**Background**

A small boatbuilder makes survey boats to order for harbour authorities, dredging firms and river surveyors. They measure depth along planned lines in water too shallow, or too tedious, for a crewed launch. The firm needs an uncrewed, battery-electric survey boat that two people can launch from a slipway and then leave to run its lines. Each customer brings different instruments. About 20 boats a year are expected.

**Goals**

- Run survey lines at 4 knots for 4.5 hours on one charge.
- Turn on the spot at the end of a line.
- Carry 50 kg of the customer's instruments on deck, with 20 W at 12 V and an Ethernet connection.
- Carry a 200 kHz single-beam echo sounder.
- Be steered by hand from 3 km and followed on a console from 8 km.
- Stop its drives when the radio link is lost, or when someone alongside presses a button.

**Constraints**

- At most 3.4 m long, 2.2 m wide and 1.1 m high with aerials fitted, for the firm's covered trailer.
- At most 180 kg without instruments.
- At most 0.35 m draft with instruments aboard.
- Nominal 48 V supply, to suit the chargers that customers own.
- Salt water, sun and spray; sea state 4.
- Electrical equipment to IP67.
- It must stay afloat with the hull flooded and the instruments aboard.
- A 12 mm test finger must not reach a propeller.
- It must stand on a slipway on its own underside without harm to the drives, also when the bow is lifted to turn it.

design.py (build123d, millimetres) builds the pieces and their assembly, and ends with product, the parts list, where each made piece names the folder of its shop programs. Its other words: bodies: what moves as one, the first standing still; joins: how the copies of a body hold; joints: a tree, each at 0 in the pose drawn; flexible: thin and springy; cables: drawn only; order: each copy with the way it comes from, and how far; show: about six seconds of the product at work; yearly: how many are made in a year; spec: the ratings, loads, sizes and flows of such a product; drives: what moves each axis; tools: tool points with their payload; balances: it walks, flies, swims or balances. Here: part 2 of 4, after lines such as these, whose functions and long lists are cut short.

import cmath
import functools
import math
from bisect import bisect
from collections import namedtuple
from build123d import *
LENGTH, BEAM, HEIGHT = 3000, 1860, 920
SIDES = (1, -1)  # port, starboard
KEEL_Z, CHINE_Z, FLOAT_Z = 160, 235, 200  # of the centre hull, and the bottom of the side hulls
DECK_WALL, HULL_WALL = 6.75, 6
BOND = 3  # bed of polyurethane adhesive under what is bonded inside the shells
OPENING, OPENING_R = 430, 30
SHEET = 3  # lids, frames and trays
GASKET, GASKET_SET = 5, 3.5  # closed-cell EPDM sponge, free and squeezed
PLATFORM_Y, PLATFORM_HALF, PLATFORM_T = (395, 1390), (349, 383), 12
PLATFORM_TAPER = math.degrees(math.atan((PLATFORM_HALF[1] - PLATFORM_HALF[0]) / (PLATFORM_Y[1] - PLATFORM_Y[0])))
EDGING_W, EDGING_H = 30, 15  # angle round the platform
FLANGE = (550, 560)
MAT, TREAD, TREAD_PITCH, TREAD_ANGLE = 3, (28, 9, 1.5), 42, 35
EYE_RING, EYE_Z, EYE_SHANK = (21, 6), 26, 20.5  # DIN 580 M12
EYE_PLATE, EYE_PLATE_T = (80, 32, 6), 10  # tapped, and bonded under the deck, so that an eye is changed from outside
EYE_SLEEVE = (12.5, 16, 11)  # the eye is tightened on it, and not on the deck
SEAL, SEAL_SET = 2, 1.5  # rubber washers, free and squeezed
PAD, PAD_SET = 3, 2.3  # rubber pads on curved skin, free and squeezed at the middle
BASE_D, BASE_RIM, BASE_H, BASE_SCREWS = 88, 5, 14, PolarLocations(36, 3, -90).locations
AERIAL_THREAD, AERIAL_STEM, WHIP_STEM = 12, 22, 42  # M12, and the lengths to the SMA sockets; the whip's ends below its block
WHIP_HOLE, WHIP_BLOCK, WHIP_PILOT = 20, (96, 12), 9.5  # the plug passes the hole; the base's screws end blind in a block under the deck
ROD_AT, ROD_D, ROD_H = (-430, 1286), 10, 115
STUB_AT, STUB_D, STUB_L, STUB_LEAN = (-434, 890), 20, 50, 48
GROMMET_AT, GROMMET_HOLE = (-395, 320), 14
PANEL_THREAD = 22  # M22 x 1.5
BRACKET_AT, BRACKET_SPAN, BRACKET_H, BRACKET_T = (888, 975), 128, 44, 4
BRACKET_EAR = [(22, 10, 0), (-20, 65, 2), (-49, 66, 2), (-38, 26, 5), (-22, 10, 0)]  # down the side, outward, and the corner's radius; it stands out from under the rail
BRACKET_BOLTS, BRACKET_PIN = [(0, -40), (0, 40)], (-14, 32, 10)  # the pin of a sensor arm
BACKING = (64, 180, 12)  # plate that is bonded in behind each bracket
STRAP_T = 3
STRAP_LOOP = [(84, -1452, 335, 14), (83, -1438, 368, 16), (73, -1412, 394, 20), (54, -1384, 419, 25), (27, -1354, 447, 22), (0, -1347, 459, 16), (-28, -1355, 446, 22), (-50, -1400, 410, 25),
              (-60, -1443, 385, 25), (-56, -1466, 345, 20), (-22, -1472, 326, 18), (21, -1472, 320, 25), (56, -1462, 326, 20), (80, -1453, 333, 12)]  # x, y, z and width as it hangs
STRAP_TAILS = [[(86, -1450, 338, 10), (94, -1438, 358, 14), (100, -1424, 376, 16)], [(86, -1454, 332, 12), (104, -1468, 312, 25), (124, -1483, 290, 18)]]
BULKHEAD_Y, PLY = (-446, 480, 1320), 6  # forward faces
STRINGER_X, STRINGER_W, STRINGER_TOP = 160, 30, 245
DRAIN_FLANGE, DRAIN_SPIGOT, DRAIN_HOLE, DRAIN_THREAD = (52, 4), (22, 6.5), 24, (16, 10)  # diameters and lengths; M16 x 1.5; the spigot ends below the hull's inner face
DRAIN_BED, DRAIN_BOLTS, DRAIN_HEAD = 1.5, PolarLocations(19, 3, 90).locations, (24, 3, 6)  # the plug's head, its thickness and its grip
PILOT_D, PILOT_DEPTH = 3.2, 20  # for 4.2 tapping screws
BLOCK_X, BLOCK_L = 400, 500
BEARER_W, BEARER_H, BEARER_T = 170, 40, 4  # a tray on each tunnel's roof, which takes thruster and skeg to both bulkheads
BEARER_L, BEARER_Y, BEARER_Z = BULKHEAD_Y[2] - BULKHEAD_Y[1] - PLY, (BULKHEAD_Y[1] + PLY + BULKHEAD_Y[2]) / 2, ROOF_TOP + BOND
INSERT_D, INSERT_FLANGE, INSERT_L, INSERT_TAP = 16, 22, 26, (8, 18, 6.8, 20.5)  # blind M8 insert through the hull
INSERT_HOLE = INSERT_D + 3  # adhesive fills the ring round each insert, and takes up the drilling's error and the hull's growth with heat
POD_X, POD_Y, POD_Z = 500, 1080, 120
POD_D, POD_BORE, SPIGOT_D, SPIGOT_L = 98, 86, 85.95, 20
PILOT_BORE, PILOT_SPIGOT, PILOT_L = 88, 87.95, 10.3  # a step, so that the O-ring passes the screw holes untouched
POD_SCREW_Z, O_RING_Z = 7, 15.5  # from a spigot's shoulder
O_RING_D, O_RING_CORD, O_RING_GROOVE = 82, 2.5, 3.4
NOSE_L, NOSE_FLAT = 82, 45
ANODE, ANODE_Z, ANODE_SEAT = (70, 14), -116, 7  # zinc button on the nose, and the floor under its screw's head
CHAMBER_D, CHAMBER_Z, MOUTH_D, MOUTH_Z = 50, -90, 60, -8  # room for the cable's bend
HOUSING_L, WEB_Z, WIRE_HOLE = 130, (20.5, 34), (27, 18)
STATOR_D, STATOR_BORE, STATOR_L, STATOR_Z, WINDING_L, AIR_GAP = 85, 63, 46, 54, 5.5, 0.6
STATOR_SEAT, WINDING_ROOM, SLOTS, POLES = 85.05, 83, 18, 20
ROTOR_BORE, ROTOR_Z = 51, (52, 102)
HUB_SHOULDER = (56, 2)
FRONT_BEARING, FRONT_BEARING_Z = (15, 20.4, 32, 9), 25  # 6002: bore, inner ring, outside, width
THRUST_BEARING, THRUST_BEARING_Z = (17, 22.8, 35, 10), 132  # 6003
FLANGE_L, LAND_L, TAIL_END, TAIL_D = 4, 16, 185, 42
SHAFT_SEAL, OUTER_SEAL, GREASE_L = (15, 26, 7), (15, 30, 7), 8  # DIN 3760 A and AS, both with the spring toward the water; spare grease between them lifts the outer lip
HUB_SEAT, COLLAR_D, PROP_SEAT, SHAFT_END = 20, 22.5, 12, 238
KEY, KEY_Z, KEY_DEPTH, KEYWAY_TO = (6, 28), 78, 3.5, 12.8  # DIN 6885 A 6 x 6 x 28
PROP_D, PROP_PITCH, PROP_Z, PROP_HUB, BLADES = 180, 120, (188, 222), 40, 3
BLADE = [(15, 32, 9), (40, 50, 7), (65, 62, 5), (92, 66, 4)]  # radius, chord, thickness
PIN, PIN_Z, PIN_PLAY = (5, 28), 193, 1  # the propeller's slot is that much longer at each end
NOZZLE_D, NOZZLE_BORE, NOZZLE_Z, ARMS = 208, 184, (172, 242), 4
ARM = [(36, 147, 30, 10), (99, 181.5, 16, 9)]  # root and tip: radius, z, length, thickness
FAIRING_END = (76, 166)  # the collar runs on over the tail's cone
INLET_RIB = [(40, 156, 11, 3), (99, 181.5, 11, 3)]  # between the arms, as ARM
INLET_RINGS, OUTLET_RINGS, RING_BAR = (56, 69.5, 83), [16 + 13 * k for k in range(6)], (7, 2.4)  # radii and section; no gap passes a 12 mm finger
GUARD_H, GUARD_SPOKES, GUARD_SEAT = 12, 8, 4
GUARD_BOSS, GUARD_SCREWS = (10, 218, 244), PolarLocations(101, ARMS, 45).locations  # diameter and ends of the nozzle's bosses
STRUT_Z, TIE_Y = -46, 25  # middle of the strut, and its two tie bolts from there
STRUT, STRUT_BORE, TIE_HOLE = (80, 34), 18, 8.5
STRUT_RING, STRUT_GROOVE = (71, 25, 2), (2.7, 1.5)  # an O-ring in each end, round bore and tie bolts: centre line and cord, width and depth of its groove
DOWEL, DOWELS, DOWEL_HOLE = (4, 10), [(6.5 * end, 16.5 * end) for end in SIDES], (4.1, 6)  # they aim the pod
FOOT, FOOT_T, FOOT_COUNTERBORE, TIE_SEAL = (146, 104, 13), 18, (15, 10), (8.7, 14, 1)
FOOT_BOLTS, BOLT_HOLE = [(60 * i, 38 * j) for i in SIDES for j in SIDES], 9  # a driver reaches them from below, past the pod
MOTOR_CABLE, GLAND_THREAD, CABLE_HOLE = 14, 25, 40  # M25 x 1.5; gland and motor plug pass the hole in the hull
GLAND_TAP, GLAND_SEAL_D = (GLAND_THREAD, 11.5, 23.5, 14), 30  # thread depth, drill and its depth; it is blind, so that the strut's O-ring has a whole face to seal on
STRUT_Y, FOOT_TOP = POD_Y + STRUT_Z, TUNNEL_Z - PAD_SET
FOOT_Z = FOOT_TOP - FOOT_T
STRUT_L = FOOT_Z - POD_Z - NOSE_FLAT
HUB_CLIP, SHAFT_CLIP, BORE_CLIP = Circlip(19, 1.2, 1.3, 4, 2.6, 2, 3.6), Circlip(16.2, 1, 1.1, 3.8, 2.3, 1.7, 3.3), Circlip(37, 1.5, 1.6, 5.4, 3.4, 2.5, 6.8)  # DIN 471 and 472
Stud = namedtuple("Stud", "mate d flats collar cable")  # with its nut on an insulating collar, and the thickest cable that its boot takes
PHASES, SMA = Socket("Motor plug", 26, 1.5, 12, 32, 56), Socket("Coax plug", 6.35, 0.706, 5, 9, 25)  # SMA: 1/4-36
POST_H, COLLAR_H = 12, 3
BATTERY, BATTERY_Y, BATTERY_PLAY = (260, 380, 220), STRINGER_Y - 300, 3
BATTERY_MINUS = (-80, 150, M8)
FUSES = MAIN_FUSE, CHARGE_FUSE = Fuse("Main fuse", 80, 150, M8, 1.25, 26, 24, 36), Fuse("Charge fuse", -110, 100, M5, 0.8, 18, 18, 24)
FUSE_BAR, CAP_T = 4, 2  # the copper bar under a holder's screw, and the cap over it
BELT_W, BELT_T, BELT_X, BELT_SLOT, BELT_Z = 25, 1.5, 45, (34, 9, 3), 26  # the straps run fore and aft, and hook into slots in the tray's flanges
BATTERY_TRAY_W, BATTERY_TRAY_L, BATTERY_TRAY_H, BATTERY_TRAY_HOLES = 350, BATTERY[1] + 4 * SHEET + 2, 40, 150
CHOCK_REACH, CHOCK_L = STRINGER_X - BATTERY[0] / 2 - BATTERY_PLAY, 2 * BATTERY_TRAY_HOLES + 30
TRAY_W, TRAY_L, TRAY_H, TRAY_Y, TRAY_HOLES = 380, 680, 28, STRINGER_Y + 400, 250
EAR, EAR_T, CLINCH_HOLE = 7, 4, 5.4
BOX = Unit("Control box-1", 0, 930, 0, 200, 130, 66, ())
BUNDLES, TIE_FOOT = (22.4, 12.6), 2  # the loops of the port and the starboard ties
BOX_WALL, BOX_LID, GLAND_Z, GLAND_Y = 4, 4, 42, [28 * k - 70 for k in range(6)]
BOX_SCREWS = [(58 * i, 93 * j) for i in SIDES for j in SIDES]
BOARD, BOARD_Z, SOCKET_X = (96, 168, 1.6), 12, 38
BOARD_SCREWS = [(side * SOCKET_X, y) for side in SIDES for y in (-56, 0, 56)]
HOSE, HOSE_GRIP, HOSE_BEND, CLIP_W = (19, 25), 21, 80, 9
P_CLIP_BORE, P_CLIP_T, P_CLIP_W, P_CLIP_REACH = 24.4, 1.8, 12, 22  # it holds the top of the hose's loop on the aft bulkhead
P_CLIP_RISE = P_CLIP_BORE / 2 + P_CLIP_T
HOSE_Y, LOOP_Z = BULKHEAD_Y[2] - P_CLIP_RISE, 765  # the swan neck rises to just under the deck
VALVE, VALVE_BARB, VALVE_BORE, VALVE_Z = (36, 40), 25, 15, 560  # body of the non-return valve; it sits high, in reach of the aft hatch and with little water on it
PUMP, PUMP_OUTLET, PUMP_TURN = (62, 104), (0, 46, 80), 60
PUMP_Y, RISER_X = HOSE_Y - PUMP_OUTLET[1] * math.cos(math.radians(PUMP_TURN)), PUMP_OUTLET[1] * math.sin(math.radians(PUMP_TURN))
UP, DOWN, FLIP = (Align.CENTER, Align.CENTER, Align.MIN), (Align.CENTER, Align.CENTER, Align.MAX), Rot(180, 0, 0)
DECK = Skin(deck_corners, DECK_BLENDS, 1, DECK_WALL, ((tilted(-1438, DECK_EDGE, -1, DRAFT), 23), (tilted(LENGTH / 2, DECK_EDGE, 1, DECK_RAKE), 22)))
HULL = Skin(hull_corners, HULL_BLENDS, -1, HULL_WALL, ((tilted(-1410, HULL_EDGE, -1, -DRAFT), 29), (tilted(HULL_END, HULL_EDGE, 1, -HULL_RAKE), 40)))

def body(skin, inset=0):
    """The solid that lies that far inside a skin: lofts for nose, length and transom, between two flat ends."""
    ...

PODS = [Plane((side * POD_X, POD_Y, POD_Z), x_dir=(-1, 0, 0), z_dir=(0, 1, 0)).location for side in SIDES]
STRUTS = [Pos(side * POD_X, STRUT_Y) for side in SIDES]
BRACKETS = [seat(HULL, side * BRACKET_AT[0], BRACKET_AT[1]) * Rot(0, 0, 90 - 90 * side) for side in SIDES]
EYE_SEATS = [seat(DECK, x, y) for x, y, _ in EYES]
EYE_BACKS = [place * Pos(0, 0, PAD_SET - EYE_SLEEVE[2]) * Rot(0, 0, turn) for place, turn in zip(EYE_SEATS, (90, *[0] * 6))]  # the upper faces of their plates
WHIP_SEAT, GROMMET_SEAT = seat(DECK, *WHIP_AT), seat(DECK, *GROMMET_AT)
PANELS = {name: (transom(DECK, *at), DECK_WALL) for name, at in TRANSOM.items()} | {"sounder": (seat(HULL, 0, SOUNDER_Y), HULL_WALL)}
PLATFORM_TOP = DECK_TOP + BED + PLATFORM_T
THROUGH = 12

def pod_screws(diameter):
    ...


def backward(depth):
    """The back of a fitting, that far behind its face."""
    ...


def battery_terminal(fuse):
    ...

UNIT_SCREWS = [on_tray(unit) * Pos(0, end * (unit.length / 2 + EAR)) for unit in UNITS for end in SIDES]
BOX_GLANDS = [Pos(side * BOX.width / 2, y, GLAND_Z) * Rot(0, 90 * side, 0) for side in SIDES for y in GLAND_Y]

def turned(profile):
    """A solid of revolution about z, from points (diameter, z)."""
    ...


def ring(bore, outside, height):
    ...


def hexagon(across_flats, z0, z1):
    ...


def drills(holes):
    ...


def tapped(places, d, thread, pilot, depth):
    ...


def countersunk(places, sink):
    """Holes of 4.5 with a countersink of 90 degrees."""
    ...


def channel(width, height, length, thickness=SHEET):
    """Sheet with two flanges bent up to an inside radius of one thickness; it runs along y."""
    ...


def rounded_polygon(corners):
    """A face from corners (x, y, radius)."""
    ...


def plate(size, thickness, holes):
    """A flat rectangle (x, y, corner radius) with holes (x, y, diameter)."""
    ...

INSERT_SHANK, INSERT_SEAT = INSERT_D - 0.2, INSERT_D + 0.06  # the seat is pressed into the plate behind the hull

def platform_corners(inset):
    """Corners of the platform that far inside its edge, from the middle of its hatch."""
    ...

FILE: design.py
def tread_mat(corners, window=(0, 0)):
    """Non-slip mat with raised diamonds, cut to a symmetric outline and round a window."""
    (x0, y0), (x1, y1) = corners[:2]
    margin = TREAD[0] / 2
    spots = [(i * TREAD_PITCH / 2, (j + i % 2 / 2) * TREAD_PITCH, TREAD_ANGLE * (-1) ** i) for i in range(-18, 19) for j in range(-16, 12)]
    spots = [(x, y, turn) for x, y, turn in spots if y0 + margin < y < y1 - margin and abs(x) < x0 + (x1 - x0) * (y - y0) / (y1 - y0) - margin
             and not (window[0] and abs(x) < window[0] / 2 + margin and abs(y) < window[1] / 2 + margin)]
    with BuildPart() as mat:
        with BuildSketch():
            Polygon(*corners, align=None)
            if window[0]:
                Rectangle(*window, mode=Mode.SUBTRACT)
        extrude(amount=MAT)
        diamond = Solid.extrude(Face(Wire.make_polygon([(TREAD[0] / 2, 0), (0, TREAD[1] / 2), (-TREAD[0] / 2, 0), (0, -TREAD[1] / 2)])), (0, 0, TREAD[2]))
        with Locations([Pos(x, y, MAT) * Rot(0, 0, turn) for x, y, turn in spots]):
            add(diamond)
    return mat.part


def make_lid_mat():
    half = OPENING / 2 - 1
    return tread_mat([(half, -half), (half, half), (-half, half), (-half, -half)])


def make_platform_mat():
    return tread_mat(platform_corners(EDGING_W + 0.5), (FLANGE[0] + 1, FLANGE[1] + 1))


# ================================================================ deck fittings
def make_eye_bolt():
    with BuildPart() as bolt:
        with Locations(Location((0, 0, EYE_Z), (90, 0, 0))):
            Torus(*EYE_RING)
        split(bisect_by=Plane.XY.offset(1))  # the ring runs into the collar
        add(turned([(0, -EYE_SHANK), (10, -EYE_SHANK), (12, 1 - EYE_SHANK), (12, 0), (30, 0), (30, 4.5), (7, 10), (0, 10)]))
    return bolt.part


def make_eye_plate():
    return plate(EYE_PLATE, EYE_PLATE_T, [(0, 0, 12)])  # tapped M12


def bed_on(skin, place, size, holes):
    """The adhesive between a flat plate, whose face lies at that place, and the curved inside of a skin."""
    with BuildPart() as bed:
        add(plate(size, 2 * BOND, holes))
        add(place.inverse() * body(skin, skin.wall), mode=Mode.INTERSECT)
    return bed.part


def make_eye_bed(k):
    return bed_on(DECK, EYE_BACKS[k], EYE_PLATE, [(0, 0, EYE_SLEEVE[1])])


BASE_PROFILE = [(BASE_D, 0), (BASE_D, BASE_RIM - 1), (BASE_D - 2, BASE_RIM), (58, BASE_RIM), (28, BASE_H)]


def make_antenna_base():
    with BuildPart() as base:
        add(turned([(AERIAL_THREAD, 0), *BASE_PROFILE, (AERIAL_THREAD, BASE_H)]))
        with Locations(BASE_SCREWS):
            Hole(4.5 / 2)
    return base.part


def make_antenna_pad():
    with BuildPart() as pad:
        add(ring(WHIP_HOLE, BASE_D - 2, GASKET))
        with Locations(BASE_SCREWS):
            Hole(4.5 / 2)
    return pad.part


def make_antenna_block():
    with BuildPart() as block:
        add(ring(WHIP_HOLE, *WHIP_BLOCK))
        with Locations([screw * Pos(0, 0, WHIP_BLOCK[1]) for screw in BASE_SCREWS]):
            Hole(PILOT_D / 2, WHIP_PILOT)
    return block.part


UNDER_WHIP = WHIP_SEAT * Pos(0, 0, -DECK_WALL - BOND)
BASE_TOP = WHIP_SEAT * Pos(0, 0, GASKET_SET + BASE_H)
WHIP_AT_BASE = BASE_TOP * Pos(0, 0, SEAL_SET)


def make_antenna_block_bed():
    with BuildPart() as bed:
        add(UNDER_WHIP * ring(WHIP_HOLE, WHIP_BLOCK[0], 2 * BOND))
        add(body(DECK, DECK_WALL), mode=Mode.INTERSECT)
        add(drills([(WHIP_SEAT * screw, 4.2, 2 * THROUGH) for screw in BASE_SCREWS]), mode=Mode.SUBTRACT)
    return bed.part


def make_whip_antenna():
    knuckle = WHIP_AT_BASE * Pos(0, 0, 20)
    tall = HEIGHT - knuckle.position.Z
    with BuildPart() as whip:
        add(turned([(0, -WHIP_STEM), (10, -WHIP_STEM), (10, -BASE_H), (AERIAL_THREAD, -BASE_H), (AERIAL_THREAD, 0), (19, 0), (19, 6), (13, 8), (13, 18), (0, 18)]))  # stem, stud and foot
        add(backward(WHIP_STEM) * terminal(SMA))
        with Locations(Pos(0, 0, 20) * Rot(-Plane(WHIP_SEAT).z_dir.get_angle(Vector(0, 0, 1)), 0, 0)):
            Sphere(9)
            add(turned([(0, 0), (12, 0), (12, 62), (4, 68), (4, 128), (11, 132), (11, 160), (4, 164), (3.5, tall - 10), (6, tall - 9), (6, tall - 1), (4, tall), (0, tall)]))
            with Locations(Pos(0, 0, 56) * Rot(0, -80, 0)):
                add(turned([(0, 0), (7, 0), (7, 9), (20, 10), (22, 12), (22, 18), (18, 21), (0, 21)]))  # clamp knob
    return whip.part


AERIAL_FOOT = [(0, -AERIAL_STEM), (AERIAL_THREAD, -AERIAL_STEM), (AERIAL_THREAD, 0), (18, 0), (18, 4)]


def make_rod_antenna():
    with BuildPart() as rod:
        add(turned([*AERIAL_FOOT, (13, 6), (13, 24), (ROD_D, 28), (ROD_D - 2, ROD_H - 2), (ROD_D - 5, ROD_H), (0, ROD_H)]))
        add(backward(AERIAL_STEM) * terminal(SMA))
    return rod.part


def make_stub_antenna():
    with BuildPart() as stub:
        add(turned([*AERIAL_FOOT, (14, 6), (14, 11), (0, 11)]))
        add(backward(AERIAL_STEM) * terminal(SMA))
        with Locations(Pos(-4, 0, 9) * Rot(0, STUB_LEAN, 0)):
            add(turned([(0, 0), (11, 0), (STUB_D - 2, 6), (STUB_D, 14), (STUB_D, STUB_L - 16), (STUB_D - 6, STUB_L - 6), (6, STUB_L - 2), (0, STUB_L - 2)]))
    return stub.part


def make_grommet():
    wall, bore = DECK_WALL, 3.6  # it seals on the 4 mm cable and grips it
    return turned([(bore, -wall - 2), (GROMMET_HOLE, -wall - 2), (GROMMET_HOLE + 3, -wall), (GROMMET_HOLE, -wall), (GROMMET_HOLE, -0.3), (24, -0.3), (22, 2), (10, 4), (bore, 4)])


def make_side_bracket():
    with BuildPart() as bracket:
        add(channel(BRACKET_SPAN, 70, 3 * BRACKET_H, BRACKET_T), rotation=(0, 0, 90))
        with BuildSketch(Plane.XZ):
            add(rounded_polygon([(BRACKET_H / 2, 0, 0), *BRACKET_EAR, (-BRACKET_H / 2, 0, 0)]))
            with Locations(BRACKET_PIN[:2]):
                Circle(BRACKET_PIN[2] / 2, mode=Mode.SUBTRACT)
        extrude(amount=BRACKET_SPAN, both=True, mode=Mode.INTERSECT)
        with Locations(BRACKET_BOLTS):
            Hole(BOLT_HOLE / 2)
    return bracket.part


def make_bracket_pad():
    return plate((BRACKET_H, BRACKET_SPAN - 4 * BRACKET_T, 3), PAD, BRACKET_PATTERN)


BRACKET_PATTERN = [(*bolt, INSERT_D) for bolt in BRACKET_BOLTS]
BACKINGS = [bracket * Pos(0, 0, -HULL_WALL - BOND) for bracket in BRACKETS]


def make_backing_plate():
    return plate(BACKING, BEARER_T, BRACKET_PATTERN)


def make_backing_plate_bed():
    with BuildPart() as bed:
        add(bed_on(HULL, BACKINGS[0], BACKING, []))
        with Locations(BRACKET_BOLTS):
            Cylinder(INSERT_HOLE / 2, BOND + HULL_WALL, align=UP)
            Hole(INSERT_SHANK / 2)
    return bed.part


def webbing(points):
    """A band through points (x, y, z, width) that shows its face away from the stem."""
    path = Edge.make_spline([p[:3] for p in points], parameters=list(range(len(points))))
    wires, steps = [], 3 * (len(points) - 1)
    for k in range(steps + 1):
        u = k / 3
        low = min(int(u), len(points) - 2)
        width = points[low][3] + (points[low + 1][3] - points[low][3]) * (u - low)
        at, way = Vector(path.geom_adaptor().Value(u)), Vector(path.geom_adaptor().DN(u, 1))
        wires.append(Plane(at, x_dir=way.cross(at - Vector(0, -1350, 320)), z_dir=way) * Wire.make_rect(width, STRAP_T))
    return Solid.make_loft(wires)


def make_tow_strap():
    eye = Plane(EYE_SEATS[0] * Pos(0, 0, PAD_SET + EYE_Z) * Rot(-15, 0, 0))
    with BuildPart() as strap:
        with BuildSketch(eye):
            with Locations((0, -EYE_RING[0])):
                Circle(EYE_RING[1] + STRAP_T)
                Circle(EYE_RING[1], mode=Mode.SUBTRACT)
        revolve(axis=Axis(eye.origin, eye.x_dir), revolution_arc=50)  # a round turn on the eye
        with Locations(Location(STRAP_LOOP[0][:3], (20, 35, 0))):
            Sphere(11)
            Torus(10, 6)  # the knot
        add([webbing(points) for points in (STRAP_LOOP, *STRAP_TAILS)])
    return strap.part


# ================================================================ thruster
# Profiles are lists of (diameter, z).
def spigot(shoulder, way):
    """From a spigot's shoulder to its chamfered end, with the groove of its O-ring."""
    near, far = O_RING_Z - O_RING_GROOVE / 2, O_RING_Z + O_RING_GROOVE / 2
    steps = [(PILOT_SPIGOT, 0), (PILOT_SPIGOT, PILOT_L), (SPIGOT_D, PILOT_L + 1), (SPIGOT_D, near), (O_RING_D, near), (O_RING_D, far), (SPIGOT_D, far), (SPIGOT_D, SPIGOT_L - 1), (SPIGOT_D - 2, SPIGOT_L)]
    return [(d, shoulder + way * z) for d, z in steps]


SPIGOT_TAP = (4, 8.5, 3.3, 10.5)  # M4: thread depth, drill and its depth
TIE_TAP = (8, 17, 6.8, 23)  # M8
ANODE_TAP = (6, 15, 5, 17)  # M6
POD_COUNTERSINK = 9.4
ON_FLAT, ANODE_AT = Pos(0, NOSE_FLAT, STRUT_Z) * Rot(-90, 0, 0), Pos(0, 0, ANODE_Z) * FLIP
NOSE_INSIDE = [(MOUTH_D + 8, SPIGOT_L), (MOUTH_D, POD_SCREW_Z), (MOUTH_D, MOUTH_Z), (CHAMBER_D, 2 * MOUTH_Z), (CHAMBER_D, CHAMBER_Z)]


def make_pod_nose():
    with BuildPart() as nose:
        add(turned([(0, -NOSE_L), (POD_D, -NOSE_L), (POD_D, 0), *spigot(0, 1), (0, SPIGOT_L)]))
        with Locations((0, 0, -NOSE_L)):
            Sphere(POD_D / 2, arc_size2=0, align=DOWN)
        add(turned([(0, SPIGOT_L), *NOSE_INSIDE, (0, CHAMBER_Z)]), mode=Mode.SUBTRACT)
        for flat in (ON_FLAT, ANODE_AT):  # for the strut and the anode
            split(bisect_by=Plane(flat), keep=Keep.BOTTOM)
        add(drills([(ON_FLAT, STRUT_BORE, NOSE_FLAT), *[(ON_FLAT * Pos(*at), *DOWEL_HOLE) for at in DOWELS]]), mode=Mode.SUBTRACT)
        add(tapped([ON_FLAT * Pos(0, end * TIE_Y) for end in SIDES], *TIE_TAP) + tapped([ANODE_AT], *ANODE_TAP), mode=Mode.SUBTRACT)
        add(tapped(pod_screws(PILOT_SPIGOT)[0], *SPIGOT_TAP), mode=Mode.SUBTRACT)
    return nose.part


def make_anode():
    d, height = ANODE
    with BuildPart() as anode:
        with BuildSketch(Plane.XZ):
            with BuildLine():
                Polyline((0, height), (0, 0), (d / 2, 0), (d / 2, 1.5))
                TangentArc((0, height), (d / 2, 1.5), tangent=(1, 0))
            make_face()
        revolve(axis=Axis.Z)
        with Locations((0, 0, height)):
            CounterBoreHole(6.5 / 2, 11 / 2, height - ANODE_SEAT)
    return anode.part


WEB_BORE = 26
HOUSING_MOUTH = [(PILOT_BORE + 1, 0), (PILOT_BORE, 0.5), (PILOT_BORE, PILOT_L + 0.5), (POD_BORE, PILOT_L + 2.5)]
HOUSING_FRONT = [*HOUSING_MOUTH, (POD_BORE, WEB_Z[0]), (WEB_BORE, WEB_Z[0])]
HOUSING_AFT = [*[(d, HOUSING_L - z) for d, z in HOUSING_MOUTH], (POD_BORE, STATOR_Z + STATOR_L + 2), (STATOR_SEAT, STATOR_Z + STATOR_L), (STATOR_SEAT, STATOR_Z), (WINDING_ROOM, STATOR_Z),
               (WINDING_ROOM, WEB_Z[1]), (FRONT_BEARING[2] + 1, WEB_Z[1]), (FRONT_BEARING[2], WEB_Z[1] - 0.5), (FRONT_BEARING[2], FRONT_BEARING_Z - 1), (WEB_BORE, FRONT_BEARING_Z - 1), (WEB_BORE, WEB_Z[0])]


def make_motor_housing():
    with BuildPart() as housing:
        add(turned([(POD_D, 0), (POD_D, HOUSING_L), *HOUSING_AFT, *HOUSING_FRONT[-2::-1]]))
        with Locations((0, -WIRE_HOLE[0], WEB_Z[1])):
            Hole(WIRE_HOLE[1] / 2, WEB_Z[1] - WEB_Z[0])
        add(countersunk(pod_screws(POD_D)[0] + pod_screws(POD_D)[1], POD_COUNTERSINK), mode=Mode.SUBTRACT)
    return housing.part


THRUST_END = THRUST_BEARING_Z + THRUST_BEARING[3]
OUTER_SEAL_Z = TAIL_END - OUTER_SEAL[2] - 1
SEAL_Z = OUTER_SEAL_Z - GREASE_L - SHAFT_SEAL[2]
TAIL_BORE = 19  # round the shaft
TAIL_CONE = [(POD_D, HOUSING_L + FLANGE_L), (SPIGOT_D, HOUSING_L + FLANGE_L), (SPIGOT_D, HOUSING_L + FLANGE_L + LAND_L), (TAIL_D, TAIL_END)]
TAIL_FRONT = [(50, HOUSING_L - SPIGOT_L), (50, THRUST_BEARING_Z - 6), (THRUST_BEARING[2] + 2, THRUST_BEARING_Z - 6), (THRUST_BEARING[2], THRUST_BEARING_Z - 5), (THRUST_BEARING[2], THRUST_END),
              (30, THRUST_END), (30, THRUST_END + 6), (TAIL_BORE, THRUST_END + 6)]
TAIL_AFT = [(OUTER_SEAL[1] + 0.8, TAIL_END), (OUTER_SEAL[1], TAIL_END - 1), (OUTER_SEAL[1], OUTER_SEAL_Z), (SHAFT_SEAL[1] + 0.8, OUTER_SEAL_Z), (SHAFT_SEAL[1], OUTER_SEAL_Z - 1),
            (SHAFT_SEAL[1], SEAL_Z), (TAIL_BORE, SEAL_Z)]


def make_pod_tail():
    with BuildPart() as tail:
        add(turned([*spigot(HOUSING_L, -1)[::-1], (POD_D, HOUSING_L), *TAIL_CONE, *TAIL_AFT, *TAIL_FRONT[::-1]]))
        with Locations((0, 0, THRUST_BEARING_Z)):
            Cylinder(BORE_CLIP.groove / 2, BORE_CLIP.slot, align=DOWN, mode=Mode.SUBTRACT)
        add(tapped(pod_screws(PILOT_SPIGOT)[1] + pod_screws(SPIGOT_D)[2], *SPIGOT_TAP), mode=Mode.SUBTRACT)
    return tail.part


HUB_END = ROTOR_Z[1] + HUB_SHOULDER[1]
SLIP = 0.02  # off the shaft where the hub slides on
FRONT_SEAT, THRUST_SEAT = FRONT_BEARING[0] + 0.01, THRUST_BEARING[0] + 0.01  # m5
SHAFT_FRONT = [(FRONT_BEARING[0] - 2, FRONT_BEARING_Z - 1), (FRONT_SEAT, FRONT_BEARING_Z), (FRONT_SEAT, WEB_Z[1]), (HUB_SEAT - 1, WEB_Z[1]), (HUB_SEAT - SLIP, WEB_Z[1] + 0.5),
               (HUB_SEAT - SLIP, HUB_END), (COLLAR_D, HUB_END)]
SHAFT_AFT = [(8, SHAFT_END), (10, SHAFT_END - 1), (10, PROP_Z[1] - 1), (PROP_SEAT - 1, PROP_Z[1] - 1), (PROP_SEAT, PROP_Z[1] - 1.5), (PROP_SEAT, PROP_Z[0]), (SHAFT_SEAL[0] - 2, PROP_Z[0]), (SHAFT_SEAL[0], TAIL_END + 0.5),
             (SHAFT_SEAL[0], THRUST_END + 4), (THRUST_BEARING[0] - 1, THRUST_END + 4), (THRUST_SEAT, THRUST_END + 3.5), (THRUST_SEAT, THRUST_BEARING_Z), (COLLAR_D, THRUST_BEARING_Z)]
THREAD_RELIEF = (7.7, 3)  # behind the M10 thread
SHAFT_GROOVES = [(HUB_CLIP.groove, ROTOR_Z[0] - HUB_CLIP.slot, HUB_CLIP.slot), (SHAFT_CLIP.groove, THRUST_END, SHAFT_CLIP.slot), (THREAD_RELIEF[0], PROP_Z[1] - 1, THREAD_RELIEF[1])]  # diameter, z, width


def make_propeller_shaft():
    with BuildPart() as shaft:
        add(turned([(0, SHAFT_FRONT[0][1]), *SHAFT_FRONT, *SHAFT_AFT[::-1], (0, SHAFT_END)]))
        for d, z, width in SHAFT_GROOVES:
            with Locations((0, 0, z)):
                add(ring(d, COLLAR_D, width), mode=Mode.SUBTRACT)
        with BuildSketch(Plane.YZ.offset(HUB_SEAT / 2 - KEY_DEPTH)):
            with Locations((0, KEY_Z)):
                SlotOverall(KEY[1], KEY[0], rotation=90)
        extrude(amount=KEY[0], mode=Mode.SUBTRACT)
        with Locations(Location((0, 0, PIN_Z), (0, 90, 0))):
            Hole(PIN[0] / 2)
    return shaft.part


HUB_D = ROTOR_BORE - 0.03  # glue line under the magnet ring
HUB_OUTSIDE = [(HUB_D - 1, ROTOR_Z[0]), (HUB_D, ROTOR_Z[0] + 0.5), (HUB_D, ROTOR_Z[1]), (HUB_SHOULDER[0], ROTOR_Z[1]), (HUB_SHOULDER[0], HUB_END)]


def make_rotor_hub():
    with BuildPart() as hub:
        add(turned([(HUB_SEAT, ROTOR_Z[0]), *HUB_OUTSIDE, (HUB_SEAT + 1, HUB_END), (HUB_SEAT, HUB_END - 0.5)]))
        with BuildSketch():
            Rectangle(KEYWAY_TO, KEY[0], align=(Align.MIN, Align.CENTER))
        extrude(amount=HUB_END, mode=Mode.SUBTRACT)
    return hub.part


def make_right_propeller():
    with BuildPart() as blade:
        for r, chord, thickness in BLADE:
            with BuildSketch(Plane.YZ.offset(r)):
                with Locations((0, sum(PROP_Z) / 2)):
                    Ellipse(chord / 2, thickness / 2, rotation=math.degrees(math.atan(PROP_PITCH / (2 * math.pi * r))))
        loft()
        Cylinder(PROP_D / 2, PROP_Z[1], align=UP, mode=Mode.INTERSECT)
    with BuildPart() as propeller:
        add(turned([(0, PROP_Z[0]), (PROP_HUB + 2, PROP_Z[0]), (PROP_HUB, PROP_Z[1] - 3), (PROP_HUB - 8, PROP_Z[1]), (0, PROP_Z[1])]))
        with PolarLocations(0, BLADES, 90):
            add(blade.part)
        Hole(PROP_SEAT / 2 + 0.15, PROP_Z[1])
        with BuildSketch(Plane.YZ):
            with Locations((0, PIN_Z - PIN[0])):
                SlotOverall(3 * PIN[0], PIN[0] + 0.3, rotation=90)
        extrude(amount=PIN[1] / 2 + PIN_PLAY, both=True, mode=Mode.SUBTRACT)  # the cross pin drives in this slot, and takes the thrust in its round floor
    return propeller.part


def make_left_propeller():
    with BuildPart() as propeller:
        add(make_right_propeller().mirror(Plane.YZ))
    return propeller.part


def arm(sections):
    """A round-edged bar along x, through sections (radius, z, length, thickness)."""
    with BuildPart() as bar:
        for r, z, length, thickness in sections:
            with BuildSketch(Plane.YZ.offset(r)):
                with Locations((0, z)):
                    SlotOverall(length, thickness, rotation=90)
        loft()
    return bar.part


def guard_rings(centres):
    """Round-edged rings through the points (radius, z)."""
    with BuildPart() as rings:
        with BuildSketch(Plane.XZ):
            with Locations(centres):
                SlotOverall(*RING_BAR, rotation=90)
        revolve(axis=Axis.Z)
    return rings.part


def make_nozzle():
    front, back = NOZZLE_Z
    inner, outer = NOZZLE_BORE / 2, NOZZLE_D / 2
    (r0, z0, *_), (r1, z1, *_) = INLET_RIB
    boss_d, boss_front, boss_back = GUARD_BOSS
    with BuildPart() as nozzle:
        with BuildSketch(Plane.XZ):
            add(rounded_polygon([(inner, front + 18, 30), (inner + 5, front, 3), (outer, front, 4), (outer, front + 14, 60), (inner + 4.5, back, 1), (inner + 1.5, back, 1), (inner, back - 18, 60)]))
        revolve(axis=Axis.Z)
        land = [z for _, z in TAIL_CONE[1:3]]
        add(turned([(0, land[0]), (POD_D, land[0]), (POD_D, land[1]), FAIRING_END, (0, FAIRING_END[1])]))
        for sections, start in ((ARM, 45), (INLET_RIB, 0)):
            with PolarLocations(0, ARMS, start):
                add(arm(sections))
        add(guard_rings([(r, z0 + (z1 - z0) * (r - r0) / (r1 - r0)) for r in INLET_RINGS]))
        with Locations(GUARD_SCREWS):
            add(turned([(0, boss_front - boss_d), (boss_d / 3, boss_front - boss_d), (boss_d, boss_front), (boss_d, boss_back - 0.5), (boss_d - 1, boss_back), (0, boss_back)]))
        add(drills([(screw * Pos(0, 0, boss_back), 3.4, PILOT_DEPTH) for screw in GUARD_SCREWS]), mode=Mode.SUBTRACT)
        add(turned([(0, HOUSING_L), (SPIGOT_D + 0.4, HOUSING_L), (SPIGOT_D + 0.4, land[1] + 0.6), (TAIL_D + 0.4, TAIL_END + 0.6), (0, TAIL_END + 0.6)]), mode=Mode.SUBTRACT)
        add(countersunk(pod_screws(POD_D)[2], POD_COUNTERSINK), mode=Mode.SUBTRACT)
    return nozzle.part


def make_propeller_guard():
    front, bore = NOZZLE_Z[1] + 0.5, NOZZLE_BORE + 2
    middle, (boss_d, _, boss_back) = front + GUARD_H / 2, GUARD_BOSS
    with BuildPart() as guard:
        with Locations((0, 0, front)):
            add(ring(bore, bore + 6, GUARD_H))
            Cylinder(7, GUARD_H, align=UP)
            with Locations(GUARD_SCREWS):
                Cylinder(boss_d / 2 + 2, boss_back + GUARD_SEAT - front, align=UP)
        with PolarLocations(0, GUARD_SPOKES):
            add(arm([(r, middle, GUARD_H - 1, 3) for r in (5, bore / 2 + 1)]))
        add(guard_rings([(r, middle) for r in OUTLET_RINGS]))
        with Locations([screw * Pos(0, 0, boss_back) for screw in GUARD_SCREWS]):
            Cylinder(boss_d / 2 + 0.5, GUARD_H, align=DOWN, mode=Mode.SUBTRACT)  # it sits over the nozzle's bosses
            Hole(5 / 2)
    return guard.part


STRUT_HOLES = [(0, 0, STRUT_BORE), (0, TIE_Y, TIE_HOLE), (0, -TIE_Y, TIE_HOLE)]


def make_strut():
    width, depth = STRUT_GROOVE
    with BuildPart() as strut:
        with BuildSketch():
            SlotOverall(*STRUT, rotation=90)
            for x, y, d in STRUT_HOLES:
                with Locations((x, y)):
                    Circle(d / 2, mode=Mode.SUBTRACT)
        extrude(amount=STRUT_L)
        for z, end in zip((0, STRUT_L), SIDES):  # it fits either way up
            with BuildSketch(Plane.XY.offset(z)):
                for way, mode in ((1, Mode.ADD), (-1, Mode.SUBTRACT)):
                    SlotOverall(STRUT_RING[0] + way * width, STRUT_RING[1] + way * width, rotation=90, mode=mode)
            extrude(amount=depth, both=True, mode=Mode.SUBTRACT)
            with Locations([(end * x, y, z) for x, y in DOWELS]):
                Cylinder(DOWEL[0] / 2, DOWEL[1] + 2, mode=Mode.SUBTRACT)
    return strut.part


def make_strut_ring():
    length, width, cord = STRUT_RING
    with BuildPart() as o_ring:
        with BuildSketch(mode=Mode.PRIVATE) as groove:
            SlotOverall(length, width, rotation=90)
        path = groove.wire()
        with BuildSketch(Plane(path @ 0, z_dir=path % 0)):
            Circle(cord / 2)
        sweep(path=path)
    return o_ring.part


def make_strut_foot():
    with BuildPart() as foot:
        add(plate(FOOT, FOOT_T, [(0, 0, STRUT_BORE), *[(*bolt, BOLT_HOLE) for bolt in FOOT_BOLTS]]))
        add(tapped([Pos(0, 0, FOOT_T)], *GLAND_TAP), mode=Mode.SUBTRACT)
        with Locations([(0, end * TIE_Y, FOOT_T) for end in SIDES]):
            CounterBoreHole(TIE_HOLE / 2, FOOT_COUNTERBORE[0] / 2, FOOT_COUNTERBORE[1])
        add(drills([(FLIP * Pos(*at), *DOWEL_HOLE) for at in DOWELS]), mode=Mode.SUBTRACT)
    return foot.part


def make_foot_bed():
    """The foot is bolted up on wet sealant, which fills whatever gap the inserts leave under the hull; a wire cuts it to take the thruster off."""
    with BuildPart() as bed:
        add(plate(FOOT, PAD_SET, [(*bolt, INSERT_SHANK) for bolt in FOOT_BOLTS]))
        with BuildSketch():
            SlotCenterToCenter(2 * TIE_Y + FOOT_COUNTERBORE[0] - GLAND_SEAL_D, CABLE_HOLE, rotation=90)  # clear of the gland and the tie bolts' heads
        extrude(amount=PAD_SET, mode=Mode.SUBTRACT)
    return bed.part


def make_stator():
    with BuildPart() as stack:
        add(ring(STATOR_BORE, STATOR_D, STATOR_L))
        with PolarLocations(STATOR_BORE / 2, SLOTS):
            Box(2.4, 1.2, STATOR_L, align=UP, mode=Mode.SUBTRACT)  # slot mouths
    return stack.part


def make_end_winding():
    inner, outer = STATOR_BORE + 2.6, STATOR_D - 4.4
    with BuildPart() as winding:
        add(turned([(inner, 0), (outer, 0), (outer, WINDING_L - 1.6), (outer - 3.2, WINDING_L), (inner + 3.2, WINDING_L), (inner, WINDING_L - 1.6)]))
        with Locations((0, 0, 1.4)):
            with PolarLocations((inner + outer) / 4, SLOTS):
                Box(10, 1, WINDING_L, align=UP, mode=Mode.SUBTRACT)  # between the coils
    return winding.part


LEAD_AT = (0, -30, -WINDING_L - 4.5)

def make_hall_board():
    with BuildPart() as board:
        with Locations((0, 0, -WINDING_L - 1.2)):
            add(ring(STATOR_BORE + 0.8, STATOR_D - 8, 1.2))
        with Locations(LEAD_AT):
            Box(20, 14, 3.5, align=UP)  # terminals of the three phases, the Hall sensors and the winding's thermistor
        with Locations((0, 0, -WINDING_L)):
            with PolarLocations(STATOR_BORE / 2 + 0.75, 3, 78, 720 / POLES):
                Box(0.7, 2.8, WINDING_L - 0.2, align=UP)  # Hall sensors, 120 electrical degrees apart
    return board.part


def make_rotor():
    outer, length = STATOR_BORE - 2 * AIR_GAP, ROTOR_Z[1] - ROTOR_Z[0]
    with BuildPart() as rotor:
        add(ring(ROTOR_BORE, outer, length))
        with PolarLocations(outer / 2, POLES):
            Box(6, 0.5, length, align=UP, mode=Mode.SUBTRACT)  # between the magnets
    return rotor.part


def make_inner_ring(size):
    return ring(size[0], size[1], size[3])


def make_outer_ring(size):
    _, inner, outside, width = size
    return turned([(inner + 0.2, 0), (outside - 0.6, 0), (outside, 0.3), (outside, width - 0.3), (outside - 0.6, width), (inner + 0.2, width)])


def make_circlip(clip, way):
    """way: 1 on a shaft, -1 in a bore."""
    r = clip.groove / 2
    with BuildPart() as part:
        with BuildSketch():
            Circle(r + clip.lug)
            with Locations((0, way * 0.2 * clip.back)):
                Circle(r + way * 0.8 * clip.back, mode=Mode.INTERSECT if way > 0 else Mode.SUBTRACT)  # it thins toward its lugs
            with PolarLocations(r + way * clip.lug / 2, 2, -90 - (spread := math.degrees((clip.gap + clip.lug) / (2 * r + way * clip.lug))), 4 * spread):
                Circle(clip.lug / 2 + 0.2)
                Circle(clip.hole / 2, mode=Mode.SUBTRACT)  # for the pliers
            Circle(r, mode=Mode.SUBTRACT if way > 0 else Mode.INTERSECT)
            Rectangle(clip.gap, 2 * r, align=(Align.CENTER, Align.MAX), mode=Mode.SUBTRACT)
        extrude(amount=clip.thickness)
    return part.part


def make_shaft_seal(size, dust_lip=False):
    d, outside, width = size
    case = [(0.93, 0), (1, 0.1), (1, 0.9), (0.93, 1), (0.76, 1), (0.72, 0.95), (0.72, 0.28)]
    lip = [(0.3, 0.28), (0.25, 0.42), (0.3, 0.56), (0.41, 0.66), (0.36, 0.88), (0.3, 0.95), (0.23, 0.95), (0, 0.72), (0.205, 0.28), *[(0.21, 0.18), (0, 0.1), (0, 0.04)] * dust_lip, (0.22, 0)]
    return turned([(d + a * (outside - d), b * width) for a, b in case] + [(d + 2 * a * width, b * width) for a, b in lip])


def make_o_ring():
    with BuildPart() as o_ring:
        Torus((O_RING_D + O_RING_CORD) / 2, O_RING_CORD / 2)
    return o_ring.part


def make_key():
    with BuildPart() as key:
        with BuildSketch():
            SlotOverall(KEY[1], KEY[0])
        extrude(amount=KEY[0])
    return key.part


def make_pin(d, length):
    return turned([(0, 0), (0.8 * d, 0), (d, 0.1 * d), (d, length - 0.1 * d), (0.8 * d, length), (0, length)])


# ================================================================ trays and electrics
BATTERY_TRAY_PATTERN = [(side * STRINGER_X, end * BATTERY_TRAY_HOLES) for side in SIDES for end in SIDES]


def make_battery_tray():
    with BuildPart() as tray:
        add(channel(BATTERY_TRAY_L, BATTERY_TRAY_H, BATTERY_TRAY_W), rotation=(0, 0, 90))
        with Locations(BATTERY_TRAY_PATTERN):
            Hole(4.5 / 2)
        with BuildSketch(Plane.XZ):
            with Locations([(side * BELT_X, BELT_Z) for side in SIDES]):
                RectangleRounded(*BELT_SLOT)
        extrude(amount=BATTERY_TRAY_L, both=True, mode=Mode.SUBTRACT)
    return tray.part


def make_battery_chock():
    with BuildPart() as chock:
        add(channel(2 * CHOCK_REACH, TRAY_H, CHOCK_L))
        split(bisect_by=Plane.YZ.offset(STRINGER_W / 2), keep=Keep.BOTTOM)
        with GridLocations(0, 2 * BATTERY_TRAY_HOLES, 1, 2):
            Hole(4.5 / 2)
    return chock.part


def make_equipment_tray():
    with BuildPart() as tray:
        add(channel(TRAY_W, TRAY_H, TRAY_L))
        with Locations([(side * STRINGER_X, end * TRAY_HOLES) for side in SIDES for end in SIDES]):
            Hole(4.5 / 2)
        with Locations([(screw.position.X, screw.position.Y - TRAY_Y) for screw in UNIT_SCREWS]):
            Hole(CLINCH_HOLE / 2)
    return tray.part


@functools.cache
def terminal(kind):
    """A stud with its nut, or a socket, on the face of a unit; a socket's contacts are left off"""
    with BuildPart() as part:
        Cylinder(kind.collar / 2, COLLAR_H, align=UP)
        if isinstance(kind, Stud):
            add(hexagon(kind.flats, COLLAR_H, POST_H - 2))
            Cylinder(kind.d / 2, POST_H, align=UP)
        else:
            Cylinder(kind.d / 2, COLLAR_H + kind.length, align=UP)
            extrude(keyed(kind, 0).moved(Pos(0, 0, COLLAR_H)), kind.length, mode=Mode.SUBTRACT)
    return part.part


def keyed(socket, play):
    """Section of a plug's nose; all but the coaxial one have a keyway, and go in one way only."""
    with BuildSketch() as nose:
        Circle(0.36 * socket.d - play)
        if socket != SMA:
            with Locations((0.36 * socket.d, 0)):
                Rectangle(0.2 * socket.d + 2 * play, 0.12 * socket.d + 2 * play, mode=Mode.SUBTRACT)
    return nose.sketch


def make_plug(socket):
    """From the face that meets the socket's collar to the cable; its ring is drawn as one with it"""
    d, length, depth = socket.collar, socket.plug, socket.length + 1
    with BuildPart() as plug:
        if socket == SMA:
            add(hexagon(8, 0, 9), rotation=(0, 0, 30))
            add(turned([(0, 9), (7, 9), (7, 13), (5.5, 13), (5.5, length), (0, length)]))
        else:
            add(turned([(0, 0), (d, 0), (d, depth + 3), (d - 2, depth + 3), (d - 2, 0.7 * length), (0.6 * d, length), (0, length)]))
        Cylinder(socket.d / 2, depth, align=UP, mode=Mode.SUBTRACT)
        extrude(keyed(socket, 0.1).moved(Pos(0, 0, 1)), socket.length)
    return plug.part


def make_boot(stud):
    """It is stretched over the stud's collar, and covers nut and lug."""
    bore, top = stud.collar - 1, POST_H + stud.cable
    return turned([(bore, 0), (bore + 4, 0), (bore + 4, POST_H + 2), (stud.cable + 3, top), (stud.cable + 3, top + 4), (stud.cable, top + 4), (stud.cable, top), (bore, POST_H + 1)])


def make_battery():
    with BuildPart() as battery:
        Box(*BATTERY, align=UP)
        fillet(battery.edges().filter_by(Axis.Z), 10)
        chamfer(battery.edges().group_by(Axis.Z)[-1], 1)
        add(Pos(*BATTERY_MINUS[:2], BATTERY[2]) * terminal(BATTERY_MINUS[2]))
        for fuse in FUSES:
            with Locations(battery_terminal(fuse)):
                Cylinder(fuse.width / 2 - 2, COLLAR_H, align=DOWN)
                Hole(fuse.stud.d / 2, 2 * fuse.stud.d)
        with Locations([(0, end * 120, BATTERY[2]) for end in SIDES]):
            Box(110, 30, 24, align=DOWN, mode=Mode.SUBTRACT)  # sunk handles
            Box(110, 12, 8, align=DOWN)
    return battery.part


def make_terminal_fuse(fuse):
    with BuildPart() as holder:
        with BuildSketch():
            with Locations((0, -fuse.reach / 2)):
                RectangleRounded(fuse.width, fuse.reach + fuse.width, 4)
        extrude(amount=fuse.height)
        chamfer(holder.edges().group_by(Axis.Z)[-1], 1)
        with Locations((0, 0, fuse.height)):
            CounterBoreHole((fuse.stud.d + 0.5) / 2, fuse.stud.collar / 2, fuse.height - FUSE_BAR)
        add(Pos(0, -fuse.reach, fuse.height) * terminal(fuse.stud))
    return holder.part


def make_fuse_cap(fuse):
    """It is squeezed into the holder, over the live head of its screw."""
    d = fuse.stud.collar + 0.4
    return turned([(0, -3 * CAP_T), (d - 1, -3 * CAP_T), (d, 0.5 - 3 * CAP_T), (d, 0), (d + 2 * CAP_T, 0), (d + 2 * CAP_T, CAP_T), (0, CAP_T)])


def make_battery_strap():
    top, corner, flange, bar = BATTERY[2], BATTERY[1] / 2, BATTERY_TRAY_L / 2, BELT_Z + BELT_SLOT[1] / 2 - SHEET
    rim_z, inner = BATTERY_TRAY_H - SHEET, flange - SHEET
    hook = [(flange, rim_z), (flange, bar), (inner, bar), (inner, bar + 5), (inner - BELT_T, bar + 5), (inner - BELT_T, bar - BELT_T), (flange + BELT_T, bar - BELT_T), (flange + BELT_T, rim_z)]
    half = [(corner, top), *hook, (corner + BELT_T, top + BELT_T)]
    with BuildPart() as strap:
        with BuildSketch(Plane.YZ):
            Polygon(*half, *[(-y, z) for y, z in half[::-1]], align=None)
        extrude(amount=BELT_W / 2, both=True)
        with Locations((0, 0, top + BELT_T)):
            Box(BELT_W + 8, 44, 10, align=UP)  # cam buckle
    return strap.part


def make_cable_tie(bundle):
    """A tie on a clip that pushes onto a sheet's edge."""
    with BuildPart() as tie:
        with BuildSketch(Plane.XZ):
            with Locations((0, TIE_FOOT)):
                Rectangle(9, 11, align=(Align.CENTER, Align.MAX))
            Rectangle(SHEET, 9, align=(Align.CENTER, Align.MAX), mode=Mode.SUBTRACT)
            with Locations((0, TIE_FOOT + bundle / 2 + 0.2)):
                Circle(bundle / 2 + 1.2)
                Circle(bundle / 2, mode=Mode.SUBTRACT)
        extrude(amount=2.4, both=True)
    return tie.part


def ears(unit):
    with BuildPart() as part:
        with BuildSketch():
            SlotOverall(unit.length + 4 * EAR, 2 * EAR, rotation=90)
            with GridLocations(0, unit.length + 2 * EAR, 1, 2):
                Circle(4.5 / 2, mode=Mode.SUBTRACT)
        extrude(amount=EAR_T)
    return part.part


def make_unit(unit, corner=4, fins=0):
    """A cased unit with an ear at each end and its terminals on top."""
    with BuildPart() as case:
        with BuildSketch():
            RectangleRounded(unit.width, unit.length, corner)
        extrude(amount=unit.height)
        chamfer(case.edges().group_by(Axis.Z)[-1], 1.5)
        for k in range(fins):
            with Locations([(side * unit.width / 2, 0, 8 + 5 * k) for side in SIDES]):
                Box(12, unit.length, 2.5, mode=Mode.SUBTRACT)
        add(ears(unit))
        add([Pos(x, y, unit.height) * terminal(kind) for x, y, kind in unit.posts])
    return case.part


BOX_ROOM = (BOX.width - 2 * BOX_WALL, BOX.length - 2 * BOX_WALL)


def box_rim():
    """Section of the box's wall, with the corner posts that take the lid's screws."""
    with BuildSketch() as section:
        RectangleRounded(BOX.width, BOX.length, 7)
        RectangleRounded(*BOX_ROOM, 3, mode=Mode.SUBTRACT)
        with Locations(BOX_SCREWS):
            Circle(5.5)
    return section.sketch


def make_control_box():
    with BuildPart() as box:
        with BuildSketch():
            RectangleRounded(BOX.width, BOX.length, 7)
        extrude(amount=BOX_WALL)
        with BuildSketch():
            add(box_rim())
        extrude(amount=BOX.height)
        add(ears(BOX))
        with Locations(BOARD_SCREWS):
            Cylinder(3.5, BOARD_Z, align=UP)
        with Locations([(*at, BOARD_Z) for at in BOARD_SCREWS], [(*at, BOX.height) for at in BOX_SCREWS]):
            Hole(2.3 / 2, 9.5)
        with Locations(BOX_GLANDS):
            Hole(12 / 2, BOX_WALL)
    return box.part


def make_box_gasket():
    with BuildPart() as gasket:
        with BuildSketch():
            add(box_rim())
            with Locations(BOX_SCREWS):
                Circle(3.2 / 2, mode=Mode.SUBTRACT)
        extrude(amount=SEAL)
    return gasket.part


def make_box_lid():
    return plate((BOX.width, BOX.length, 7), BOX_LID, [(*at, 3.2) for at in BOX_SCREWS])


def make_control_board():
    return plate((*BOARD[:2], 3), BOARD[2], [(*at, 3.2) for at in BOARD_SCREWS])


def make_bilge_pump():
    d, height = PUMP
    with BuildPart() as pump:
        add(turned([(0, 0), (d, 0), (d, 26), (d - 6, 30), (d - 6, 52), (d - 14, 58), (d - 14, height - 4), (d - 22, height), (0, height)]))
        with PolarLocations(d / 2, 16):
            with Locations((0, 0, 3)):
                Box(6, 4, 14, align=UP, mode=Mode.SUBTRACT)  # strainer
        with Locations((0, 0, PUMP_OUTLET[2] - 40)):
            Cylinder(8, PUMP_OUTLET[1], rotation=(-90, 0, 0), align=UP)
        with Locations(PUMP_OUTLET):
            Cylinder(HOSE[0] / 2, 50, align=DOWN)
    return pump.part


PANEL_STEM, BLOCK_GRIP = 24, 6  # thread behind a panel fitting's collar, and in a contact block


def panel_fitting(front, back):
    """A fitting for a 22 mm hole, from the profiles before and behind its thread."""
    return turned([*back[::-1], (PANEL_THREAD, -PANEL_STEM), (PANEL_THREAD, 0), *front])


def make_stop_button():
    with BuildPart() as button:
        add(panel_fitting([(30, 0), (30, 11), (18, 11), (18, 20), (38, 20), (40, 22), (40, 30), (33, 37), (20, 39), (0, 39)], [(0, -PANEL_STEM)]))
        fillet(button.edges().filter_by(GeomType.CIRCLE).group_by(Axis.Z)[-2], 8)
    return button.part


def make_switch_block(size, posts):
    """The contacts that screw onto the stem of a panel switch."""
    with BuildPart() as block:
        with BuildSketch(Plane.XY.offset(BLOCK_GRIP - PANEL_STEM)):
            RectangleRounded(*size[:2], 3)
        extrude(amount=-BLOCK_GRIP - size[2])
        with Locations((0, 0, BLOCK_GRIP - PANEL_STEM)):
            Hole(PANEL_THREAD / 2, BLOCK_GRIP + 2.5)
        add([Pos(x, 0) * backward(PANEL_STEM + size[2]) * terminal(kind) for x, kind in posts])
    return block.part


def make_isolator():
    with BuildPart() as isolator:
        add(panel_fitting([(46, 0), (46, 6), (40, 12), (0, 12)], [(0, -PANEL_STEM)]))
        with BuildSketch(Plane.XY.offset(12)):
            SlotOverall(44, 12, rotation=90)
        extrude(amount=18, taper=5)
    return isolator.part


def make_panel_socket():
    return panel_fitting([(32, 0), (32, 4), (27, 4), (27, 18), (24, 20), (0, 20)], [(18, -PANEL_STEM), (18, -36), (0, -36)])


def make_vent():
    return panel_fitting([(32, 0), (32, 8), (26, 12), (0, 12)], [(12, -PANEL_STEM), (12, 4), (0, 4)])


def make_sounder():
    return panel_fitting([(62, 0), (62, 8), (52, 18), (0, 18)], [(12, -PANEL_STEM), (12, -34), (0, -34)])


def make_drain_socket():
    (flange, thickness), (spigot_d, length), bore = DRAIN_FLANGE, DRAIN_SPIGOT, DRAIN_THREAD[0]
    with BuildPart() as drain:
        add(turned([(bore, 0), (flange - 2, 0), (flange, -1), (flange, -thickness), (spigot_d, -thickness), (spigot_d, -thickness - length), (bore, -thickness - length)]))
        add(countersunk(DRAIN_BOLTS, POD_COUNTERSINK), mode=Mode.SUBTRACT)
    return drain.part


def make_drain_bed():
    inner = DRAIN_BED - DRAIN_SPIGOT[1]
    with BuildPart() as bed:
        add(turned([(DRAIN_SPIGOT[0], inner), (DRAIN_HOLE, inner), (DRAIN_HOLE, 0), (DRAIN_FLANGE[0], 0), (DRAIN_FLANGE[0], DRAIN_BED), (DRAIN_SPIGOT[0], DRAIN_BED)]))
        with Locations(DRAIN_BOLTS):
            Hole(4 / 2)
    return bed.part


def make_drain_plug():
    """Four turns out, it drains through the slot in its stem; the barbs that keep it captive are left off"""
    (d, length), (head, thickness, grip) = DRAIN_THREAD, DRAIN_HEAD
    with BuildPart() as drain:
        add(turned([(0, -length), (d - 2, -length), (d, 1 - length), (d, 0), (head, 0), (head, thickness), (0, thickness)]))
        with Locations((0, 0, -SEAL_SET)):
            Box(d, 5, length, align=DOWN, mode=Mode.SUBTRACT)
        with BuildSketch(Plane.XY.offset(thickness)):
            SlotOverall(head - 2, 4, rotation=90)
        extrude(amount=grip)
    return drain.part


def make_bilge_outlet():
    return panel_fitting([(38, 0), (36, 3), (15, 4)], [(HOSE[0], -PANEL_STEM), (HOSE[0], -OUTLET_L), (15, -OUTLET_L)])


OUTLET_L = 47
PUMP_AT = Pos(0, PUMP_Y, KEEL_Z + HULL_WALL + BOND) * Rot(0, 0, -PUMP_TURN)
VALVE_AT, VALVE_END = Pos(RISER_X, HOSE_Y, VALVE_Z), VALVE[1] / 2 + VALVE_BARB
# The ends of the two hoses, each with z pointing along its hose.
HOSE_ENDS = [Pos(RISER_X, HOSE_Y, PUMP_AT.position.Z + PUMP_OUTLET[2] - HOSE_GRIP), VALVE_AT * backward(VALVE_END - HOSE_GRIP),
             VALVE_AT * Pos(0, 0, VALVE_END - HOSE_GRIP), PANELS["outlet"][0] * backward(OUTLET_L - SEAL_SET - HOSE_GRIP)]


def make_pump_hose():
    return ring(*HOSE, HOSE_ENDS[1].position.Z - HOSE_ENDS[0].position.Z)


def make_non_return_valve():
    """Water passes toward +z; the rubber duckbill inside is left off"""
    d, length = VALVE
    half = [(VALVE_BORE, VALVE_END), (HOSE[0], VALVE_END), (HOSE[0], length / 2), (d - 10, length / 2), (d, length / 2 - 5)]
    return turned([*half, *[(diameter, -z) for diameter, z in half[::-1]]])


def make_bilge_hose():
    start, end = (Plane(place) for place in HOSE_ENDS[2:])
    elbow = end.origin + end.z_dir * ((HOSE_Y - end.origin.Y) / end.z_dir.Y)
    with BuildPart() as hose:
        with BuildLine() as path:
            FilletPolyline(start.origin, (RISER_X, HOSE_Y, LOOP_Z), (elbow.X, HOSE_Y, LOOP_Z), elbow, end.origin, radius=HOSE_BEND)
        with BuildSketch(start):
            Circle(HOSE[1] / 2)
            Circle(HOSE[0] / 2, mode=Mode.SUBTRACT)
        sweep(path=path.wire())
    return hose.part


def make_p_clip():
    """Its two legs are drawn shut, as one"""
    with BuildPart() as clip:
        with BuildSketch(Plane.XZ):
            with Locations((P_CLIP_REACH, 0)):
                Rectangle(P_CLIP_REACH + P_CLIP_W / 2, 2 * P_CLIP_T, align=(Align.MAX, Align.MIN))
            with Locations((P_CLIP_REACH, P_CLIP_RISE)):
                Circle(P_CLIP_RISE)
                Circle(P_CLIP_BORE / 2, mode=Mode.SUBTRACT)
        extrude(amount=P_CLIP_W / 2, both=True)
        Hole(5.3 / 2)
    return clip.part


def make_hose_clip():
    with BuildPart() as clip:
        add(ring(HOSE[1] - 0.8, HOSE[1] + 0.6, CLIP_W))
        with Locations((HOSE[1] / 2 + 4, 0, CLIP_W / 2)):
            Cylinder(CLIP_W / 2 - 0.2, 20, rotation=(90, 0, 0))  # worm
    return clip.part


# ================================================================ standard parts
def make_screw(d, length, head, key=0):
    """head: its profile from the bearing face up; key: the size of its hexagon socket."""
    with BuildPart() as screw:
        add(turned([(0, -length), (0.8 * d, -length), (d, 0.1 * d - length), *head, (0, head[-1][1])]))
        add(hexagon(key, head[-1][1] - 0.45 * d, head[-1][1]), mode=Mode.SUBTRACT)
    return screw.part


def make_cap_screw(d, length, head_d, key):
    return make_screw(d, length, [(d, 0), (head_d, 0), (head_d, 0.9 * d), (head_d - 0.2 * d, d)], key)


def make_tapping_screw(d, length, head_d, head_h):
    with BuildPart() as screw:
        add(turned([(0, -length), (0.2 * d, -length), (d, 0.8 * d - length), (d, 0), (head_d, 0), (head_d, 0.58 * head_h), (0.65 * head_d, head_h), (0, head_h)]))
        with Locations((0, 0, head_h)):
            with PolarLocations(0, 2, angular_range=180):
                Box(0.5 * head_d, 0.2 * d, head_h, mode=Mode.SUBTRACT)
    return screw.part


def make_button_screw(d, length, head_d, key):
    return make_screw(d, length, [(d, 0), (head_d, 0), (head_d, 0.14 * d), (0.85 * head_d, 0.38 * d), (0.42 * head_d, 0.55 * d)], key)


def make_seam_screw(length):
    with BuildPart() as screw:
        add(turned([(0, -length), (0.8, -length), (4.2, 3.4 - length), (4.2, -2), (8.2, 0), (0, 0)]))
        with PolarLocations(0, 2, angular_range=180):
            Box(4, 0.8, 3.5, mode=Mode.SUBTRACT)
    return screw.part


def make_nut(d, across_flats, hexagon_h, height=0):
    with BuildPart() as nut:
        add(hexagon(across_flats, 0, hexagon_h))
        Cylinder(0.48 * across_flats, height or hexagon_h, align=UP)  # holds the nylon insert
        Hole(d / 2)
    return nut.part


def make_gland(d, length, across_flats, height, bore):
    with BuildPart() as gland:
        dome = 1.12 * across_flats
        add(turned([(0, -length), (d, -length), (d, 0), (0.8 * across_flats, 0), (0.8 * across_flats, 5.5), (dome, 5.5), (dome, height - 6), (0.95 * dome, height - 4.9), (0.8 * across_flats, height), (0, height)]))
        add(hexagon(across_flats, 0, 3.5))
        Hole(bore / 2)
    return gland.part


def make_clinch_nut():
    return turned([(4, -0.9), (CLINCH_HOLE, -0.9), (CLINCH_HOLE, 0), (7.9, 0), (7.9, 2), (4, 2)])


# ================================================================ assembly
def outer_seal(place):
    return place * Pos(0, 0, SEAL_SET - SEAL)


def inner_seal(place, wall):
    return place * Pos(0, 0, -wall - SEAL_SET)


def on_seal(place):
    return place * Pos(0, 0, SEAL_SET)


def behind(place, wall):
    """Where a nut seats inside a shell, on its rubber seal."""
    return inner_seal(place, wall) * FLIP


def panel(name):
    return on_seal(PANELS[name][0])


def in_pods(*places):
    return [pod * place for pod in PODS for place in places]


def along(z):
    return Pos(0, 0, z)


POD_SCREW_SEATS = [screw * along(-0.22) for row in pod_screws(POD_D) for screw in row]
STRUT_ENDS = [(POD_Z + NOSE_FLAT, 1), (FOOT_Z, -1)]  # height, and the way into the strut
TIE_SEATS = [strut * Pos(0, end * TIE_Y, FOOT_TOP - FOOT_COUNTERBORE[1]) for strut in STRUTS for end in SIDES]
GLAND_SEATS = [strut * along(FOOT_TOP) for strut in STRUTS]
EDGING_Z = PLATFORM_TOP + SHEET
SIDE_EDGINGS = [Pos(side * sum(PLATFORM_HALF) / 2, sum(PLATFORM_Y) / 2, EDGING_Z) * Rot(0, 0, -side * (90 + PLATFORM_TAPER)) * FLIP for side in SIDES]
BULKHEADS = [Plane.XZ.offset(-y - PLY).location for y in BULKHEAD_Y]
BLOCKS = [Pos(side * BLOCK_X, BULKHEAD_Y[1] + PLY + BLOCK_L / 2, BEARER_Z + BEARER_H) * Rot(0, 0, 90 - 90 * side) for side in SIDES]
